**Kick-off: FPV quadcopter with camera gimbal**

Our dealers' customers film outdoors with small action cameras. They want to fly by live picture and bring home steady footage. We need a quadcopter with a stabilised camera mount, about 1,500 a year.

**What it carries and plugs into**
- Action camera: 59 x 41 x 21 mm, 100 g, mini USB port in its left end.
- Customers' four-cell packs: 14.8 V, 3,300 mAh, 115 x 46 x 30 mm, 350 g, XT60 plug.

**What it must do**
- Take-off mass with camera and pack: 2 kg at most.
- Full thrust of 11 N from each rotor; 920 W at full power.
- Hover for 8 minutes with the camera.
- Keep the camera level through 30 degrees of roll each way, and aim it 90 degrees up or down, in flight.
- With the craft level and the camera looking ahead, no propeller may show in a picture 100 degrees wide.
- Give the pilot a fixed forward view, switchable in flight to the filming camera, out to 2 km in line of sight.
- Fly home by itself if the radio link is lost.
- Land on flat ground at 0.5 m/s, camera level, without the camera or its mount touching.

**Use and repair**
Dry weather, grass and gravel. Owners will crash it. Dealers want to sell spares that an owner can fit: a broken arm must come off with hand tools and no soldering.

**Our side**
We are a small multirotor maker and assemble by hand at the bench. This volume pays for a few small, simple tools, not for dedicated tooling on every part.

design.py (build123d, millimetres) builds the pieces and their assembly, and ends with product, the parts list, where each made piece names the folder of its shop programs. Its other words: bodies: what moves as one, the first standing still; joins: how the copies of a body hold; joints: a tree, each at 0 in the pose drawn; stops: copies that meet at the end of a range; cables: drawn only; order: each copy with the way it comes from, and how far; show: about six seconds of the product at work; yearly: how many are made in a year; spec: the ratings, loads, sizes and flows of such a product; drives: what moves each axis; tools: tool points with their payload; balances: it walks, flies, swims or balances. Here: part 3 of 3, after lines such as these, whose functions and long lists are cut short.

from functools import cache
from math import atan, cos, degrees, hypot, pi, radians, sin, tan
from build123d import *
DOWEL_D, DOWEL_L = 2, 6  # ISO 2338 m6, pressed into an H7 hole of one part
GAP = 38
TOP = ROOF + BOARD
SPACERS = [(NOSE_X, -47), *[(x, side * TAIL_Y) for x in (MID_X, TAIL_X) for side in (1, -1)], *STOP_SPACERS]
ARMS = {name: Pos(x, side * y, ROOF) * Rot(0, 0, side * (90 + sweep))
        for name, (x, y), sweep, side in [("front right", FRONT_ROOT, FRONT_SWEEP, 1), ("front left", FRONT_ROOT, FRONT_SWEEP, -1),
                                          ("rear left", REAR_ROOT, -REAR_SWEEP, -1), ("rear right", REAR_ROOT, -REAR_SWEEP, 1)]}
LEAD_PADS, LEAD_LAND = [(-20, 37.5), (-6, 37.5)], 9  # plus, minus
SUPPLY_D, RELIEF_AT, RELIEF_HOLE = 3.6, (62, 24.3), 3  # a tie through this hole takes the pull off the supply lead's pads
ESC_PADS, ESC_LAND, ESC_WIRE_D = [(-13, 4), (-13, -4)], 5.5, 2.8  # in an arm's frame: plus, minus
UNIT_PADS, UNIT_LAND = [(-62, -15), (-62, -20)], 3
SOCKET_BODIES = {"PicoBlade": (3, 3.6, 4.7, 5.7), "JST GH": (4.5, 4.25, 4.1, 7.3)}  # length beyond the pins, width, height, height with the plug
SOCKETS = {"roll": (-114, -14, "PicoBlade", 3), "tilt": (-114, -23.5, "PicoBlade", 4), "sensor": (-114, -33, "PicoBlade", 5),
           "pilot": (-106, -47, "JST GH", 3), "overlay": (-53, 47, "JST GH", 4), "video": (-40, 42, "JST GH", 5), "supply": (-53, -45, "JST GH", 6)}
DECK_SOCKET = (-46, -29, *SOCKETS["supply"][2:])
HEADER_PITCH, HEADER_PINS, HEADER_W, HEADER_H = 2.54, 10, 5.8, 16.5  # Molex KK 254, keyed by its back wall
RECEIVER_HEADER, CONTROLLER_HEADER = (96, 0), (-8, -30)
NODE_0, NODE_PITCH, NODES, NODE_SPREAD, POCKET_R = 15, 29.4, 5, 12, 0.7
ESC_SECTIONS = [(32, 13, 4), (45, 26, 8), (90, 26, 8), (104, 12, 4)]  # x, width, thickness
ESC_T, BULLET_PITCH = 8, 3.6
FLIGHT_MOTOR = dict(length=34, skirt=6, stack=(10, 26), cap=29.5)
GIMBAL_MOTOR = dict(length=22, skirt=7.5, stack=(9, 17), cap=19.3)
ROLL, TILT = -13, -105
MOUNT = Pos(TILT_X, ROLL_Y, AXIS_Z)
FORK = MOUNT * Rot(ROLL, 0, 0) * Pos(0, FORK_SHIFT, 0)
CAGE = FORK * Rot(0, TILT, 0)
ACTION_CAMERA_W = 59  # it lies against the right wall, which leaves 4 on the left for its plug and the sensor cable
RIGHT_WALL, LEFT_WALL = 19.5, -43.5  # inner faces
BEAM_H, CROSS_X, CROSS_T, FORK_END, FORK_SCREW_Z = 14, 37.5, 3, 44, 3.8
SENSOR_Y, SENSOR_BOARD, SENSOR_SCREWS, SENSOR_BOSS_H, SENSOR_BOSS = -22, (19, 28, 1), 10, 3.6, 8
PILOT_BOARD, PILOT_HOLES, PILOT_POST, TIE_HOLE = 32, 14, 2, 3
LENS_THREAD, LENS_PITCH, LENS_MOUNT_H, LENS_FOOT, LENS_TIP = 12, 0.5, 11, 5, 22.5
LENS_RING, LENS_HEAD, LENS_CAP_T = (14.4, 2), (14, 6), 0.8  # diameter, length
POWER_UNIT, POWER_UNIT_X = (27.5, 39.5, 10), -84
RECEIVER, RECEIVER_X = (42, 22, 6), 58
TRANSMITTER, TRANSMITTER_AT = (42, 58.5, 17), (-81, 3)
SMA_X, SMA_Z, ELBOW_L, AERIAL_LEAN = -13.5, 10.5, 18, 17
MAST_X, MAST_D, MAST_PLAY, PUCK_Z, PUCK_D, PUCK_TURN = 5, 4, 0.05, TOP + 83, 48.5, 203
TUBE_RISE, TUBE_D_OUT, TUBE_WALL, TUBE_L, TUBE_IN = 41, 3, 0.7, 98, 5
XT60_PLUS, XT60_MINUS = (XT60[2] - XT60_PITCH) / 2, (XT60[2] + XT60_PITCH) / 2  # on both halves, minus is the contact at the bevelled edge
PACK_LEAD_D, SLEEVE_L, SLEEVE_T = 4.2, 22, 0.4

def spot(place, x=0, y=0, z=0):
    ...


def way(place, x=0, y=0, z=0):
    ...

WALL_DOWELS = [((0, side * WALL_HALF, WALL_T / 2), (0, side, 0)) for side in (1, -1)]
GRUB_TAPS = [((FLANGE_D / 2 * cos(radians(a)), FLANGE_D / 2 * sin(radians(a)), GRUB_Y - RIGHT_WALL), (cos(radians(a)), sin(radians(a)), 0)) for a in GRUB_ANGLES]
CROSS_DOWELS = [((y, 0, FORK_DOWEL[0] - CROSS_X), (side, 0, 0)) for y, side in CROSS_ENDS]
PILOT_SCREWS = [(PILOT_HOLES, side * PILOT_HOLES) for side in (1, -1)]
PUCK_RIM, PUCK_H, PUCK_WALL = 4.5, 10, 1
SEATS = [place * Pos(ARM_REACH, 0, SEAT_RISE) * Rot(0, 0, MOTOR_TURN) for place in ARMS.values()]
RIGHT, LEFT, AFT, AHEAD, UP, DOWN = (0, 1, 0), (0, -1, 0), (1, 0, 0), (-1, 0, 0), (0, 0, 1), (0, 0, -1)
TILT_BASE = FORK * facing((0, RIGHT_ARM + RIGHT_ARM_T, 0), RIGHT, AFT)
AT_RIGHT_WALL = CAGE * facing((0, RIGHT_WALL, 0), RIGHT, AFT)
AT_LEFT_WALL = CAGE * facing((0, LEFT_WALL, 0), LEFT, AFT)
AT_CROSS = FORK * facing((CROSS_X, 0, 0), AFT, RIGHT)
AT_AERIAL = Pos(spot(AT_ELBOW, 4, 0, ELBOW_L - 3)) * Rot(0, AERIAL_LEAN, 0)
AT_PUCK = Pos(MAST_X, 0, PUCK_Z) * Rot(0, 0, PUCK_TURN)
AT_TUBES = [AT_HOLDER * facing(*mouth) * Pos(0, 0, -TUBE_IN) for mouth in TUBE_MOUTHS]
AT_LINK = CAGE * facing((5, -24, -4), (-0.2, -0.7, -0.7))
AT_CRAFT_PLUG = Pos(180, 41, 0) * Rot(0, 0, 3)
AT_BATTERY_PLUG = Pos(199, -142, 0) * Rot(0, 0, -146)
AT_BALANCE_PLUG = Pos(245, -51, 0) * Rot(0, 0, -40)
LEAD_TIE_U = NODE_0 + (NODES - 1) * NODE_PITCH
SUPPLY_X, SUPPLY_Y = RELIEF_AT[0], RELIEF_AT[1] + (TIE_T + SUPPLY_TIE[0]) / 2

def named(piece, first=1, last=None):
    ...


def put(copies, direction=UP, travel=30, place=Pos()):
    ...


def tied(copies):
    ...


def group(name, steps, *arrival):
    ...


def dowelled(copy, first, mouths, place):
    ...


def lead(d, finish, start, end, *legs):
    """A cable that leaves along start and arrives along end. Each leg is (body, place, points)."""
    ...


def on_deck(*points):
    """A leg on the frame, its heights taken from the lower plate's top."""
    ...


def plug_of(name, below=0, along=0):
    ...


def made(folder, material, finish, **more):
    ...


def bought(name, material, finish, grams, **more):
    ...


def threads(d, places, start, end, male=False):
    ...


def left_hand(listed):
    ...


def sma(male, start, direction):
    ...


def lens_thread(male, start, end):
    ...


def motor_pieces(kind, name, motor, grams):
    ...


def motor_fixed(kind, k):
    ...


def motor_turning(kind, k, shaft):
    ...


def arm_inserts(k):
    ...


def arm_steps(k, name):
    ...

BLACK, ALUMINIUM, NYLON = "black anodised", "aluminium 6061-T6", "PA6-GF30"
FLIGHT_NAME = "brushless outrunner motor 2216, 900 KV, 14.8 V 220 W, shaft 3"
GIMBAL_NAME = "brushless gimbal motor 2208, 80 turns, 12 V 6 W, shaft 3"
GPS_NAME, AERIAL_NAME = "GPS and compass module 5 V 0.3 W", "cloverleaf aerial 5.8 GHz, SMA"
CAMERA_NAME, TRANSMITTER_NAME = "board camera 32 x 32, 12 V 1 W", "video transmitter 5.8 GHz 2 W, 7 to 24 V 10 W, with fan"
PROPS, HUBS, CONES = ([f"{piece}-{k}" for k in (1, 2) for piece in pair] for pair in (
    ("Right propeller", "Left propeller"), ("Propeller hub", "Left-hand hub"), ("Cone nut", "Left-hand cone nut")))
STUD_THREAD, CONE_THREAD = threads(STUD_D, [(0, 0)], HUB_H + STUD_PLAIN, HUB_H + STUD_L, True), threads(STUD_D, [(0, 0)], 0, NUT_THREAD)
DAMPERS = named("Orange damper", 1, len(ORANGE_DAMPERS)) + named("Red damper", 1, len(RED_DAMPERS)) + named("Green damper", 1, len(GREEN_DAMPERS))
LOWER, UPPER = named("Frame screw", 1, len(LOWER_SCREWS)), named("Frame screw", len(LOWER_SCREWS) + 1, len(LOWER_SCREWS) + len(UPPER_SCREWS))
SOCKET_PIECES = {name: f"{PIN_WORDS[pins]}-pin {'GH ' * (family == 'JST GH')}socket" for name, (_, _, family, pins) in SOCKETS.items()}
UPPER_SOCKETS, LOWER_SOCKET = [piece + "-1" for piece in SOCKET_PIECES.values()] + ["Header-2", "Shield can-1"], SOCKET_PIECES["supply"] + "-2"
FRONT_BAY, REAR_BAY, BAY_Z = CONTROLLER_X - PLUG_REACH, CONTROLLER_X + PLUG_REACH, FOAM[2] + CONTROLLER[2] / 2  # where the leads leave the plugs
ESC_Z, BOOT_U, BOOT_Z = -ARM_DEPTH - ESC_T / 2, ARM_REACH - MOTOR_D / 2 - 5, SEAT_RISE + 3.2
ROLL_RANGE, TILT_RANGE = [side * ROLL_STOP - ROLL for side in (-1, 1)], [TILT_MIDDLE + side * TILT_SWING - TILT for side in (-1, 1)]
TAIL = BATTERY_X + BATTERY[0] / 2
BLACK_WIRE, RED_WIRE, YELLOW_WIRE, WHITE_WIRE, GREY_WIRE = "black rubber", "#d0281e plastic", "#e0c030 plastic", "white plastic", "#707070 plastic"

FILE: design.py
# Supply: 14.8 V from the four-cell pack, 16 A in a hover and 62 A in bursts, through the XT60 plug (the only switch) and 14 AWG leads
# to the lower plate's three 25 A fuses, side by side, and its shunt.
#   14.8 V, 4 x 15 A: soldered 16 AWG pairs to the 30 A speed controllers; each motor's three phase wires plug into its controller.
#   14.8 V, 0.3 A: soldered pair, behind a 3 A fuse, to the power unit, which gives 5 V to the flight controller, GPS, lamp, overlay module and receiver.
#   14.8 V, 2 A: six-pin link to the upper plate, behind a 3 A fuse and with the current signal; on to the video transmitter by its five-pin lead.
#   12 V, 1.1 A: upper plate's converter to both gimbal drivers (three-wire leads to the roll and tilt motors) and the pilot camera.
#   5 V, 0.2 A: upper plate's converter to its controllers, and by the five-wire cable to the inertial sensor, whose board shifts the bus to 3.3 V.
# either camera, switch, out to the overlay module and back by its four-pin lead, the plate's own overlay, transmitter.
# Commands: receiver, header, upper plate's tracks, header, flight controller, one signal lead to each speed controller.
# There are no brakes, encoders or stop button: the pilot disarms by radio, and loss of signal starts the failsafe.
# Nothing cuts off a low pack, as the craft would fall: the overlay and the status lamp warn the pilot to land at 14 V.
# At 13.6 V, signalled by the power unit, the flight controller lands the craft by itself, and the pilot can still steer.
# Leads of several cores are drawn as one cable or as their outer three wires
CABLES = []

for (name, place), bay in zip(ARMS.items(), (6.4, -6.4, -8.9, 8.9)):
    side = 1 if "right" in name else -1
    for (u, v), finish in zip(ESC_PADS, (RED_WIRE, BLACK_WIRE)):
        CABLES.append(lead(ESC_WIRE_D, finish, AFT, AFT, ("frame", place, [(u, v, ESC_WIRE_D / 2 - GAP), (2, v, -30), (NODE_0, v, -20.4), (ESC_SECTIONS[0][0], v, ESC_Z)])))
    inboard = [(-71.5, side * 20, 15), (-67, side * 9, 14)] if "front" in name else [(0, side * 22, 16), (-45, side * 21, 16), (-62, side * 19.5, 14), (-66, side * 12.5, 13)]
    CABLES.append(lead(1.5, BLACK_WIRE, AHEAD, AFT, ("frame", place, [(ESC_SECTIONS[0][0], 0, ESC_Z), (20, 0, -9.5), (NODE_0 - 1.5, 0, -8.5), (8, 0, -15), (4, 0, -26), (-12, 0, -25)]),
                       on_deck(*inboard, (FRONT_BAY, bay, BAY_Z))))
    for k, v, rise_v in ((-1, -2.2, -2.6), (0, 0, 2.4), (1, 2.2, 4.5)):
        CABLES.append(lead(2, BLACK_WIRE, AFT, AFT, ("frame", place, [(ESC_SECTIONS[-1][0], k * BULLET_PITCH, ESC_Z), (120, v, -10), (LEAD_TIE_U, v, -6.9),
                                                                      (142.5, rise_v, -1.8), (147, (v + rise_v) / 2 + 0.4 * rise_v, 4.6), (BOOT_U, v, BOOT_Z)])))
for (x, y), contact, finish, z, over in zip(LEAD_PADS, (XT60_PLUS, XT60_MINUS), (RED_WIRE, BLACK_WIRE), (0.5 * SUPPLY_D, 1.5 * SUPPLY_D), ((-4, 30.5, 6), (12, 31, 11))):
    CABLES.append(lead(SUPPLY_D, finish, (1, -0.3, 0.3), AFT, on_deck((x, y, SUPPLY_D / 2), over, (34, 25.8, z + 5), (SUPPLY_X, SUPPLY_Y, z), (77, 32.5, z + 3), (95, 38, z + 1), (125, 41, z - 8)),
                       ("frame", AT_CRAFT_PLUG, [(-SLEEVE_L, 0, contact), (0, 0, contact)])))
for shift, contact, finish in ((-4.5, XT60_PLUS, RED_WIRE), (0, XT60_MINUS, BLACK_WIRE)):
    CABLES.append(lead(PACK_LEAD_D, finish, AFT, AFT, on_deck((TAIL, -17 - shift, 19 + shift), (168, -22 - shift, 18 + shift), (190, -37 - shift, 14 + shift), (213, -61, 7 + shift), (230, -88, -1 + shift), (230, -114, -8 + 1.4 * shift)),
                       ("frame", AT_BATTERY_PLUG, [(-SLEEVE_L, 0, contact), (0, 0, contact)])))
for k, finish in enumerate((RED_WIRE, RED_WIRE, RED_WIRE, RED_WIRE, BLACK_WIRE)):  # balance lead
    CABLES.append(lead(1.4, finish, AFT, AFT, on_deck((TAIL, -4 - 1.5 * k, 25), (186, -23 - 1.5 * k, 19), (218 - k, -34 - 1.5 * k, 5)), ("frame", AT_BALANCE_PLUG, [(-4, 0, 12.5 - 2.5 * k)])))
CABLES += [
    # the gimbal's three leads hang in loops behind the fork, with slack for its roll and for plugging
    lead(1.8, BLACK_WIRE, AFT, UP, ("fork", FORK, [(15, 34.7, 0), (23, 33.5, 0), (29, 27.5, 1), (35, 24, 3), (36.5, 18, 4.2), (34.6, -2, 4.2), (36.5, -22, 4.2), (35.6, -30, 5),
                                                  (39, -35, 5.8), (42.6, -35.5, 4.8)]),
         on_deck((-121, -18, 20), (-113, -23, 11), (-104, -24, 9), (-99, -25, 16), (-107, -24, 22), plug_of("tilt"))),
    lead(1.8, BLACK_WIRE, LEFT, UP, ("fork", FORK, [(43.7, -17, 0), (43.7, -23, -1)]), on_deck((-122, -12, 16), (-111, -14, 7), (-102, -14, 12), (-107, -14, 21), plug_of("roll"))),
    lead(1.6, BLACK_WIRE, AHEAD, UP, ("cage", CAGE, [(-3.1, SENSOR_Y, 28.6), (-6.3, SENSOR_Y - 1.5, 25.2), (-5, -30, 22.2), (-1, -38.5, 22.9), (0, -42, 22.2), (0, -42.5, 18), (0, -42.4, 11), (0, -42.2, 4.5), (0, -43.8, 0.4), (0, -48, -1.2)]),
         ("fork", FORK, [(-0.5, -53, 0), (3, -56.3, 0), (10, -57, 0), (19, -56.5, 0), (24, -52.5, 0), (30, -47.5, 1), (36.4, -43, 2), (36.4, -38, 3.3), (39, -35, 4), (43, -36, 2.5)]),
         on_deck((-120, -21, 17), (-114, -30, 9), (-106, -33, 8), (-101, -35, 14), (-107, -34, 21), plug_of("sensor"))),
    # the action camera's lead is 60 long, and reaches round its back to the port in its left end
    *[lead(1.3, BLACK_WIRE, AFT, UP, ("cage", CAGE, [(8.6, SENSOR_Y + k, 28.6), (19, -21 + k, 26), (26, -19 + k, 14), (19, -17 + k, 4)]), ("cage", AT_LINK, [(k, 0, -0.5)])) for k in (-1, 1)],
    *[lead(1, finish, AFT, UP, on_deck((-141, -47 + k, 24.4), (-130, -42 + k, 23), (-118, -40 + k, 20), (-108 + k, -44 + k, 22), plug_of("pilot", along=k)))
      for k, finish in ((-1.25, BLACK_WIRE), (0, RED_WIRE), (1.25, WHITE_WIRE))],
    *[lead(1.3, finish, RIGHT, UP, on_deck((-79 + k, 36.2, 48.6), (-79 + k, 42, 47.4), (-79 + k, 46, 39.4), (-76 + k, 43, 28), (-62, 37 - k, 22), (-46, 39 - k, 22), plug_of("video", along=k)))
      for k, finish in ((-2, RED_WIRE), (0, BLACK_WIRE), (2, YELLOW_WIRE))],
    lead(2.5, BLACK_WIRE, UP, UP, on_deck((*DECK_SOCKET[:2], SOCKET_BODIES[DECK_SOCKET[2]][3]), (-39, -29, 15), (-29, -35, 16), (-33, -44, 17), (-46, -45, 20), plug_of("supply"))),
    *[lead(1.6, finish, (-1, 0, 0.5), AHEAD, on_deck((x, y, 0.8), (POWER_UNIT_X + POWER_UNIT[0] / 2, y + 2.5, 4))) for (x, y), finish in zip(UNIT_PADS, (RED_WIRE, BLACK_WIRE))],
    lead(2, BLACK_WIRE, AFT, AFT, on_deck((POWER_UNIT_X + POWER_UNIT[0] / 2, -1.3, 7), (FRONT_BAY, -1.3, BAY_Z - 2))),
    lead(2, GREY_WIRE, DOWN, AHEAD, on_deck((*CONTROLLER_HEADER, GAP - HEADER_H), (-2, -28, 13), (9, -20, 18), (15.5, -11, 19), (16, -5, 15.5), (REAR_BAY, -3.8, BAY_Z + 1))),
    lead(2, GREY_WIRE, AFT, DOWN, ("frame", Pos(0, 0, TOP), [(RECEIVER_X + RECEIVER[0] / 2, 0, 6), (85, 0, 12), (89, 0, 23), (*RECEIVER_HEADER, HEADER_H)])),
    *[lead(1.2, finish, AHEAD, AHEAD, ("frame", ARMS["rear left"], [(43.5, -5, -22.5 + k), (20, -7.5, -28 + k), (0, -7, -32 + k), (-12, -7, -30 + k)]),
           on_deck((13, -19, 8 + k), (15, -11.5, 9 + k), (REAR_BAY, -8.9, 10 + k))) for k, finish in ((0.65, RED_WIRE), (-0.65, BLACK_WIRE))],
    lead(1.8, BLACK_WIRE, AHEAD, UP, ("frame", ARMS["front right"], [(38, -6, -22.5), (20, -7.5, -27), (0, -7, -30), (-10, -12, -27)]), on_deck(plug_of("overlay", 10), plug_of("overlay"))),
    lead(1.8, BLACK_WIRE, AHEAD, AFT, ("frame", ARMS["front right"], [(38, 6, -22.5), (20, 7.5, -27), (0, 7, -30), (-12, 7, -25)]), on_deck((-76, 16, 15), (-69, 3.5, 14.5), (FRONT_BAY, 1.3, BAY_Z + 2))),
    lead(3.2, BLACK_WIRE, AFT, AHEAD, ("frame", AT_PUCK, [(PUCK_D / 2 + 7.5, 0, PUCK_RIM + 2.6)]),
         on_deck((-32, -6, 124), (-22, 3, 117), (-5, 4.5, 112), (4, 4.2, 95), (5, 6.5, 70), (7, 12, 52), (9, 26, 45), (8.5, 44, 44), (3, 57, 39), (-6, 51, 29), (-6, 32, 28), (0, 14, 30),
                 (11, 7, 31), (20, 5, 22), (REAR_BAY, 3.8, BAY_Z))),
    *[lead(1.2, GREY_WIRE, AHEAD, UP, ("frame", Pos(0, 0, TOP), [(RECEIVER_X - RECEIVER[0] / 2, side * 2, 4), (35, side * 2.5, 2)]),
           ("frame", tube_at, [(0, 0, -7), (0, 0, 0), (0, 0, TUBE_L), (0, 0, TUBE_L + 14)])) for side, tube_at in zip((1, -1), AT_TUBES)],
    *[lead(1, WHITE_WIRE, UP, UP, ("frame", tube_at, [(0, 0, TUBE_L + 14), (0, 0, TUBE_L + 34)])) for tube_at in AT_TUBES],  # the aerials' bare tips
]

product = {
    "name": "FPV quadcopter with camera gimbal",
    "yearly": 1500,
    "pieces": {
        "Lower plate": made("lower_plate", "FR4", "black plastic"),
        "Upper plate": made("upper_plate", "FR4", "black plastic"),
        "Pilot camera plate": made("pilot_plate", "FR4", "black plastic"),
        "Sensor board": made("sensor_board", "FR4", "black plastic"),
        "Spacer": made("spacer", ALUMINIUM, "red anodised"),
        "Arm": made("arm", NYLON, "black plastic"),
        "Controller clip": made("esc_clip", "PA6", "black plastic", flexible=True),
        "Propeller hub": made("prop_hub", ALUMINIUM, BLACK, threads=STUD_THREAD),
        "Left-hand hub": made("left_hand_hub", ALUMINIUM, BLACK, threads=left_hand(STUD_THREAD)),
        "Propeller washer": made("prop_washer", ALUMINIUM, BLACK),
        "Cone nut": made("cone_nut", ALUMINIUM, BLACK, threads=CONE_THREAD),
        "Left-hand cone nut": made("left_hand_nut", ALUMINIUM, BLACK, threads=left_hand(CONE_THREAD)),
        "Frame carrier": made("frame_carrier", ALUMINIUM, BLACK),
        "Motor carrier": made("motor_carrier", ALUMINIUM, BLACK),
        "Roll bracket": made("roll_bracket", ALUMINIUM, BLACK),
        "Orange damper": made("damper", "silicone", "#e09a1e rubber"),
        "Red damper": made("damper", "silicone", "#c8381e rubber"),
        "Green damper": made("damper", "silicone", "#17301f rubber"),
        "Cross plate": made("cross_plate", ALUMINIUM, BLACK),
        "Right gimbal arm": made("right_arm", ALUMINIUM, BLACK),
        "Left gimbal arm": made("left_arm", ALUMINIUM, BLACK),
        "Right wall": made("right_wall", ALUMINIUM, BLACK),
        "Left wall": made("left_wall", ALUMINIUM, BLACK),
        "Cage roof": made("cage_roof", ALUMINIUM, BLACK),
        "Cage floor": made("cage_floor", ALUMINIUM, BLACK),
        "Mast foot": made("mast_foot", ALUMINIUM, "aluminium"),
        "Mast socket": made("mast_socket", ALUMINIUM, BLACK),
        "Mast dish": made("mast_dish", ALUMINIUM, BLACK),
        "Aerial holder": made("aerial_holder", "ABS", "#3a4442 plastic"),
        "Aerial tube": made("aerial_tube", "PVC", "black plastic"),
        **{f"{hand} propeller": bought(f"propeller 23 x 12.5 cm (9 x 5), {hand.lower()}-hand, bore 5, balanced", NYLON, "#2e3032 plastic", 9) for hand in ("Right", "Left")},
        **motor_pieces("Flight", FLIGHT_NAME, FLIGHT_MOTOR, (7, 20, 13, 15, 9)),
        "Flight motor shaft": bought(FLIGHT_NAME, "steel", "steel", 2),
        **motor_pieces("Gimbal", GIMBAL_NAME, GIMBAL_MOTOR, (6.5, 10, 6.5, 8.5, 4.5)),
        "Roll motor shaft": bought(GIMBAL_NAME, "steel", "steel", 1.4),
        "Tilt motor shaft": bought(GIMBAL_NAME, "steel", "steel", 1.8),
        "Tilt bearing outer ring": {"bought": "BEARING 6800"},
        "Tilt bearing inner ring": {"bought": "BEARING 6800"},
        "Cable bush": bought("flanged plain bush 7 x 8 x 6, flange 12, plastic", "plastic", "dark grey plastic", 0.2),
        "Speed controller": bought("brushless speed controller 30 A, 14.8 V, with bullet sockets", "sleeved board", "#26292b plastic", 25),
        "Flight controller": bought("multirotor flight controller 5 V 1.5 W, with lean limit and steerable low-pack landing", "cased board", "#9a917f plastic", 25),
        "Power unit": bought("flight controller power unit, 14.8 V to 5 V 3 A, with pack voltage signal", "cased board", "dark grey plastic", 28),
        "Status lamp": bought("status lamp module 5 V 0.5 W", "cased board", "black plastic", 13),
        "Overlay module": bought("video overlay module 5 V 0.3 W", "cased board", "black plastic", 14),
        "Receiver": bought("radio receiver 2.4 GHz, 8 channels, 5 V 0.5 W", "cased board", "black plastic", 12),
        "Video transmitter": bought(TRANSMITTER_NAME, "cased board", "#24282a paint", 68,
                                    threads=[sma(True, (SMA_X, -TRANSMITTER[1] / 2 - 3, SMA_Z), LEFT)]),
        "Transmitter display": bought(TRANSMITTER_NAME, "acrylic", "#8d8672 plastic", 0.5),
        "Aerial elbow": bought("SMA right-angle adapter", "brass", "gold", 5, threads=[sma(False, (0, 0, 0), UP), sma(True, (4, 0, ELBOW_L - 3), AFT)]),
        "Aerial nut": bought(AERIAL_NAME, "brass", "gold", 2.5, threads=[sma(False, (0, 0, 0), UP)]),
        "Aerial stem": bought(AERIAL_NAME, "coaxial cable", "#3b3f40 plastic", 4),
        "Aerial lobes": bought(AERIAL_NAME, "copper", "#1aa3d9 paint", 1.5),
        "GPS base": bought(GPS_NAME, "ABS", "white plastic", 3),
        "GPS board": bought(GPS_NAME, "board and ceramic", "green plastic", 18),
        "GPS cover": bought(GPS_NAME, "ABS", "white plastic", 3),
        "Mast rod": bought("carbon fibre rod 4 mm", "carbon fibre", "black plastic", 1.3),
        "Pilot camera board": bought(CAMERA_NAME, "board and ABS", "#18221c plastic", 11,
                                     threads=threads(2, PILOT_SCREWS, -PILOT_POST, 1.2) + lens_thread(False, 1 - LENS_FOOT, -LENS_MOUNT_H)),
        "Pilot camera lens": bought("board lens M12 x 0.5, 2.8 mm", "plastic and glass", "black plastic", 5, threads=lens_thread(True, LENS_FOOT, LENS_TIP - LENS_HEAD[1])),
        "Lens lock nut": bought("lock nut M12 x 0.5", "aluminium", BLACK, 0.3, threads=lens_thread(False, 0, LENS_RING[1])),
        "Lens cap": bought("lens cap 14 mm", "LDPE", "black plastic", 0.4),
        "Camera link card": bought("action camera video plug, mini USB", "board", "nickel", 1),
        "Battery": bought("lithium polymer battery pack, 4 cells, 14.8 V 3300 mAh 35 C", "pouch cells", "#1c1c20 plastic", 350),
        "Battery plug": bought("XT60 socket, 60 A", "nylon and brass", "#f2c230 plastic", 4),
        "Supply plug": bought("XT60 plug, 60 A", "nylon and brass", "#f2c230 plastic", 4),
        "Plug sleeve": bought("heat-shrink sleeve 16 x 22", "polyolefin", "black rubber", 0.3),
        "Battery pad": bought("self-adhesive non-slip pad 100 x 40 x 1", "rubber", "black rubber", 4),
        "Battery buffer": bought("silicone tube 5 x 9, 38 long", "silicone", "black rubber", 1.9),
        "Balance plug": bought("JST XH plug, 5 pins", "nylon", "white plastic", 0.5),
        # sockets and headers are drawn in one with their plugs, which go in last
        **{SOCKET_PIECES[name]: bought(f"{family} socket with plug, {pins} pins, 1.25 mm", "nylon", "white plastic", 0.3) for name, (_, _, family, pins) in SOCKETS.items()},
        "Sensor socket": bought("JST SH socket with plug, 5 pins, 1 mm", "nylon", "white plastic", 0.2),
        "Camera link socket": bought("JST SH socket with plug, 2 pins, 1 mm", "nylon", "white plastic", 0.1),
        "Header": bought("Molex KK 254 keyed header 1x10 with plug, 2.54 mm pitch", "nylon and brass", "white plastic", 2.5),
        "Shield can": bought("board shield can 26.2 x 26.2 x 5.1", "tinned steel", "tin", 1.9),
        "Foam pad": bought("double-sided foam pad 22 x 11 x 3", "foam", "#e8e4d4 foam", 0.15),
        "Tape pad": bought("double-sided foam pad 20 x 14 x 1", "foam", "grey foam", 0.1),
        "Camera strap": bought("hook-and-loop strap 16 x 160", "fabric", "#2a2b28 fabric", 2.5, flexible=True),
        "Battery strap": bought("hook-and-loop strap 16 x 200", "fabric", "#2a2b28 fabric", 3, flexible=True),
        **{name: bought("cable tie 2.5 x 100, nylon, 80 N", "pa66", finish, 0.2, flexible=True)
           for name, finish in (("Lead tie", "black plastic"), ("Root tie", "black plastic"), ("Supply tie", "black plastic"), ("Camera tie", "black plastic"),
                                ("Fork tie", "#d8282a plastic"), ("Cage tie", "#d8282a plastic"))},
        "Overlay tie": bought("cable tie 2.5 x 160, nylon, 80 N", "pa66", "black plastic", 0.4, flexible=True),
        "Insert": {"bought": "INSERT M2.5x4"},
        # all screws and nuts but the cone nuts are set with low-strength threadlocker, which is listed as no join
        "Frame screw": {"bought": "ISO4762 M2.5x5", "finish": "nickel"},
        "Low frame screw": {"bought": "ISO7380 M2.5x6", "finish": "nickel"},  # under the aerial holder's pads
        "Dowel": {"bought": "ISO2338 2x6"},
        "Tilt stop pin": bought("slotted spring pin ISO 8752 2 x 6", "stainless steel", "stainless steel", 0.09),
        "Roll stop pin": bought("slotted spring pin ISO 8752 2 x 16", "stainless steel", "stainless steel", 0.24),
        "Foot screw": {"bought": "ISO7380 M2.5x8"},
        "Foot nut": {"bought": "ISO4032 M2.5"},
        "Mast screw": {"bought": "ISO10642 M3x8"},
        **{name: {"bought": size, "finish": "blackened steel"} for name, size in (
            ("Motor screw", "ISO4762 M3x8"), ("Hub screw", "ISO4762 M2x6"), ("Bracket screw", "ISO4762 M2x6"), ("Bell screw", "ISO4762 M2x5"),
            ("Camera screw", "ISO4762 M2x5"), ("Gimbal motor screw", "ISO7380 M3x6"), ("Fork screw", "ISO7380 M2.5x8"),
            ("Cage screw", "ISO7380 M2.5x6"), ("Pinch screw", "ISO4762 M2x12"), ("Grub screw", "ISO4026 M2x6"))},
    },
    "bodies": {
        "frame": ["Lower plate-1"],
        **{name + " rotor": motor_turning("Flight", k, f"Flight motor shaft-{k}") + named("Hub screw", 3 * k - 2, 3 * k)
           + [HUBS[k - 1], PROPS[k - 1], f"Propeller washer-{k}", CONES[k - 1]] for k, name in enumerate(ARMS, 1)},
        "fork": ["Cross plate-1", "Right gimbal arm-1", "Left gimbal arm-1", "Pinch screw-1", "Tilt bearing outer ring-1", *motor_fixed("Gimbal", 1),
                 *motor_fixed("Gimbal", 2), *named("Gimbal motor screw", 1, 8), *named("Fork screw", 1, 4), *named("Fork tie", 1, 3),
                 *named("Dowel", 1, 2), "Tilt stop pin-1"],
        "cage": ["Right wall-1", "Left wall-1", "Cage roof-1", "Cage floor-1", "Sensor board-1", "Sensor socket-1", "Camera link socket-1",
                 "Camera link card-1", "Cage tie-1", "Camera strap-1", "Tilt bearing inner ring-1", *named("Cage screw", 1, 10),
                 *named("Grub screw", 1, 2), *named("Cable bush", 1, 2), *named("Dowel", 3, 6), *motor_turning("Gimbal", 2, "Tilt motor shaft-1")],
    },
    "joins": [
        *[[insert, f"Arm-{k}", "press"] for k in range(1, 5) for row in arm_inserts(k) for insert in row],  # knurled and melted in
        *[[f"Controller clip-{k}", f"{piece}-{k}", how] for k in range(1, 5) for piece, how in (("Arm", "snap"), ("Speed controller", "clamp"))],
        *[[f"{tie}-{k}", f"Arm-{k}", "tie"] for k in range(1, 5) for tie in ("Lead tie", "Root tie")],
        *[[pin, piece, "press"] for pins, piece in (
            (named("Dowel", 1, 2), "Cross plate-1"), (named("Dowel", 3, 4), "Right wall-1"), (named("Dowel", 5, 6), "Left wall-1"),
            (named("Roll stop pin", 1, 2), "Frame carrier-1"), (["Tilt stop pin-1"], "Right gimbal arm-1")) for pin in pins],
        *[["Pilot camera plate-1", plate, "solder"] for plate in ("Lower plate-1", "Upper plate-1")],
        *[[damper, carrier, "snap"] for damper in DAMPERS for carrier in ("Frame carrier-1", "Motor carrier-1")],  # heads pulled through the holes
        ["Tilt bearing outer ring-1", "Left gimbal arm-1", "clamp"],  # its inner ring is a slide fit on the journal
        *[[copy, "Left wall-1", "press"] for copy in named("Cable bush", 1, 2)],  # sold oversize for a reamed hole, and drawn as fitted
        *[[tie, "Cross plate-1", "tie"] for tie in named("Fork tie", 1, 3)],
        *[[tie, piece, "tie"] for tie in named("Camera tie", 1, 2) for piece in ("Pilot camera plate-1", "Pilot camera board-1")],
        ["Cage tie-1", "Left wall-1", "tie"], ["Overlay tie-1", "Overlay module-1", "tie"], ["Supply tie-1", "Lower plate-1", "tie"],
        # the straps close on themselves by hook and loop, and open by hand
        ["Camera strap-1", "Cage floor-1", "tie"],
        *[[strap, piece, "tie"] for strap in named("Battery strap", 1, 2) for piece in ("Battery-1", "Lower plate-1")],
        *[[part, "Upper plate-1", "solder"] for part in UPPER_SOCKETS + ["Header-1"]], [LOWER_SOCKET, "Lower plate-1", "solder"],
        ["Sensor socket-1", "Sensor board-1", "solder"], ["Camera link socket-1", "Sensor board-1", "solder"],
        # the pads are self-adhesive on both faces
        *[[pad, piece, "glue"] for pads, pair in (
            (named("Foam pad", 1, 2), ("Lower plate-1", "Flight controller-1")), (named("Foam pad", 3, 4), ("Upper plate-1", "Video transmitter-1")),
            (named("Foam pad", 5, 6), ("Upper plate-1", "Aerial holder-1")), (["Foam pad-7"], ("Upper plate-1", "Receiver-1")),
            (["Tape pad-1"], ("Lower plate-1", "Power unit-1")), (["Tape pad-2"], ("Speed controller-3", "Status lamp-1")),
            (["Tape pad-3"], ("Speed controller-1", "Overlay module-1")), (["Tape pad-4"], ("Mast dish-1", "GPS base-1"))) for pad in pads for piece in pair],
        ["Battery pad-1", "Lower plate-1", "glue"],
        ["Lens cap-1", "Pilot camera lens-1", "press"],  # a soft cap, pushed on by hand and pulled off for flight
        ["Aerial nut-1", "Aerial stem-1", "crimp"],  # the plug's body is crimped on
        ["Mast rod-1", "Mast socket-1", "glue"], ["Mast rod-1", "Mast dish-1", "glue"],
        *[[tube, "Aerial holder-1", "glue"] for tube in named("Aerial tube", 1, 2)],
    ],
    "joints": [
        *[{"name": name + " rotor", "type": "hinge", "on": "frame", "moves": name + " rotor", "at": spot(seat), "axis": UP} for name, seat in zip(ARMS, SEATS)],
        # the flight controller limits the lean to 30 degrees, so 30 of roll and 90 + 30 of tilt are commanded each way; the stops lie just beyond
        {"name": "roll", "type": "hinge", "on": "frame", "moves": "fork", "at": spot(MOUNT, CROSS_X + CROSS_T), "axis": AFT, "range": ROLL_RANGE},
        {"name": "tilt", "type": "hinge", "on": "fork", "moves": "cage", "at": spot(TILT_BASE), "axis": way(FORK, *RIGHT), "range": TILT_RANGE},
    ],
    "stops": [*[{"joint": "roll", "at": end, "between": ["Cross plate-1", f"Roll stop pin-{k}"]} for k, end in enumerate(ROLL_RANGE, 1)],
              *[{"joint": "tilt", "at": end, "between": ["Right wall-1", "Tilt stop pin-1"]} for end in TILT_RANGE]],
    "drives": [  # rotors: 12 and 15 A at 900 KV; the gimbal's torques and speed are estimates
        *[{"joint": name + " rotor", "by": [f"Flight motor stator-{k}", f"Flight motor magnets-{k}"], "rated": 0.13, "peak": 0.16, "speed": 13300 * 6} for k, name in enumerate(ARMS, 1)],
        {"joint": "roll", "by": ["Gimbal motor magnets-1", "Gimbal motor stator-1"], "rated": 0.03, "peak": 0.05, "speed": 200},
        {"joint": "tilt", "by": ["Gimbal motor stator-2", "Gimbal motor magnets-2"], "rated": 0.03, "peak": 0.05, "speed": 200},
    ],
    "tools": [{"on": "Cage floor-1", "at": spot(CAGE, 0, RIGHT_WALL - ACTION_CAMERA_W / 2, 0), "payload_kg": 0.1}],
    "balances": True,
    "cables": CABLES,
    "order": [
        # the speed controllers are soldered on with the supply lead, and hang on their wires until they are clipped
        put("Lower plate-1"), put([LOWER_SOCKET, "Battery pad-1"]), put("Plug sleeve-1", AFT), put("Supply plug-1", AFT), tied(["Supply tie-1"]),
        put(named("Spacer", 1, len(SPACERS))), put(LOWER[:len(SPACERS)], DOWN), put(named("Battery buffer", 1, 2), UP, 45),
        put(named("Foam pad", 1, 2) + ["Tape pad-1"]), put(["Flight controller-1", "Power unit-1"]),
        *[step for k, name in enumerate(ARMS, 1) for step in arm_steps(k, name)], put(LOWER[len(SPACERS) + 2:], DOWN),
        put(named("Speed controller", 1, 4), DOWN), put(named("Controller clip", 1, 4), DOWN), put(named("Tape pad", 2, 3), DOWN),
        put(["Overlay module-1", "Status lamp-1"], DOWN), tied(named("Lead tie", 1, 4) + named("Root tie", 1, 4) + ["Overlay tie-1"]),
        *group("gimbal", [
            put(motor_fixed("Gimbal", 1) + motor_turning("Gimbal", 1, "Roll motor shaft-1")),
            put("Roll bracket-1", AFT), put(named("Bell screw", 1, 3), AFT),
            put("Motor carrier-1", AHEAD), put(named("Bracket screw", 1, 4), AHEAD),
            put(DAMPERS, AHEAD), *group("carrier", [put("Frame carrier-1"), put(named("Roll stop pin", 1, 2), AFT)], AHEAD),
            *group("cross plate", dowelled("Cross plate-1", 1, CROSS_DOWELS, AT_CROSS), AHEAD), put(named("Gimbal motor screw", 1, 4), AHEAD),
            {"group": "cage and left arm", "steps": [
                *dowelled("Left wall-1", 5, WALL_DOWELS, AT_LEFT_WALL), put("Cable bush-1", RIGHT, 15, CAGE), put("Cage floor-1", DOWN, 30, CAGE),
                *group("right wall", dowelled("Right wall-1", 3, WALL_DOWELS, AT_RIGHT_WALL), UP, 30, CAGE), put(named("Cage screw", 5, 8), DOWN, 20, CAGE),
                put("Cage roof-1", UP, 30, CAGE), put(named("Cage screw", 1, 4), UP, 20, CAGE),
                *group("sensor", [put("Sensor board-1"), put(["Sensor socket-1", "Camera link socket-1"], DOWN, 10, CAGE)], UP, 20, CAGE),
                put(named("Cage screw", 9, 10), UP, 20, CAGE),
                *group("left arm", [put("Left gimbal arm-1"), put(["Tilt bearing inner ring-1", "Tilt bearing outer ring-1"], LEFT, 20, FORK),
                                    put("Pinch screw-1", UP, 20, FORK)], LEFT, 20, FORK),
                put("Cable bush-2", LEFT, 15, FORK)]},
            {"put": ["@cage and left arm"], "path": [way(FORK, 0, -DOWEL_L, 0), way(FORK, -50, 0, 0)]},
            put(named("Fork screw", 3, 4), LEFT, 20, FORK),
            *group("tilt drive", [
                put("Right gimbal arm-1"), put("Tilt stop pin-1", LEFT, 10, FORK),
                put(motor_fixed("Gimbal", 2) + motor_turning("Gimbal", 2, "Tilt motor shaft-1"), RIGHT, 30, FORK),
                put(named("Gimbal motor screw", 5, 8), LEFT, 20, FORK)], RIGHT, 30, FORK),
            put(named("Fork screw", 1, 2), RIGHT, 20, FORK),
            *[put(f"Grub screw-{k}", tap[1], 40, AT_RIGHT_WALL) for k, tap in enumerate(GRUB_TAPS, 1)],
            tied(named("Fork tie", 1, 3) + ["Cage tie-1", "Camera strap-1"]), put("Camera link card-1", AFT, 30, CAGE)], UP, 70),
        put(LOWER[len(SPACERS):len(SPACERS) + 2], DOWN),
        *group("pilot camera", [put("Pilot camera plate-1"), put("Pilot camera board-1", AFT),
                                *group("lens", [put("Pilot camera lens-1"), put("Lens lock nut-1", AFT)], AHEAD), put("Lens cap-1", AHEAD),
                                put(named("Camera screw", 1, 2), AHEAD), tied(named("Camera tie", 1, 2))], UP, 50),
        *group("upper deck", [
            put("Upper plate-1"), put(UPPER_SOCKETS, DOWN), put("Header-1"),
            *group("mast", [put("Mast foot-1"), put("Mast socket-1"), put("Mast screw-1", DOWN)]),
            put(named("Foot screw", 1, 2)), put(named("Foot nut", 1, 2), DOWN)], UP, 40),
        put(UPPER + named("Low frame screw", 1, 2)), put(named("Foam pad", 3, 7)), put(["Video transmitter-1", "Transmitter display-1"]), put("Aerial elbow-1", LEFT),
        put(["Aerial nut-1", "Aerial stem-1", "Aerial lobes-1"], UP, 20, AT_AERIAL), put(["Receiver-1", "Aerial holder-1"]),
        *[put(f"Aerial tube-{k}", UP, 20, place) for k, place in enumerate(AT_TUBES, 1)],
        put("Mast rod-1"), put("Mast dish-1"), put("Tape pad-4"), put(["GPS base-1", "GPS board-1", "GPS cover-1"]),
        put("Battery-1", AFT, 170), tied(named("Battery strap", 1, 2)), put("Plug sleeve-2"), put(["Battery plug-1", "Balance plug-1"]),
        put(PROPS), put(named("Propeller washer", 1, 4)), put(CONES),
    ],
    "show": [{"move": {"roll": roll - ROLL, "tilt": tilt - TILT, **{name + " rotor": turns * 360 * (-1) ** k for k, name in enumerate(ARMS)}}, "seconds": 1.5, "steady": True}
             for roll, tilt, turns in ((0, 0, 2), (12, 45, 6), (-10, -45, 11), (0, 0, 16))],
    "spec": {"grams": 1650, "volts": 14.8, "watts": 920,
             "loads": [{"on": f"Arm-{k}", "newtons": 11, "way": UP, "at": spot(seat)} for k, seat in enumerate(SEATS, 1)]},  # full thrust
}
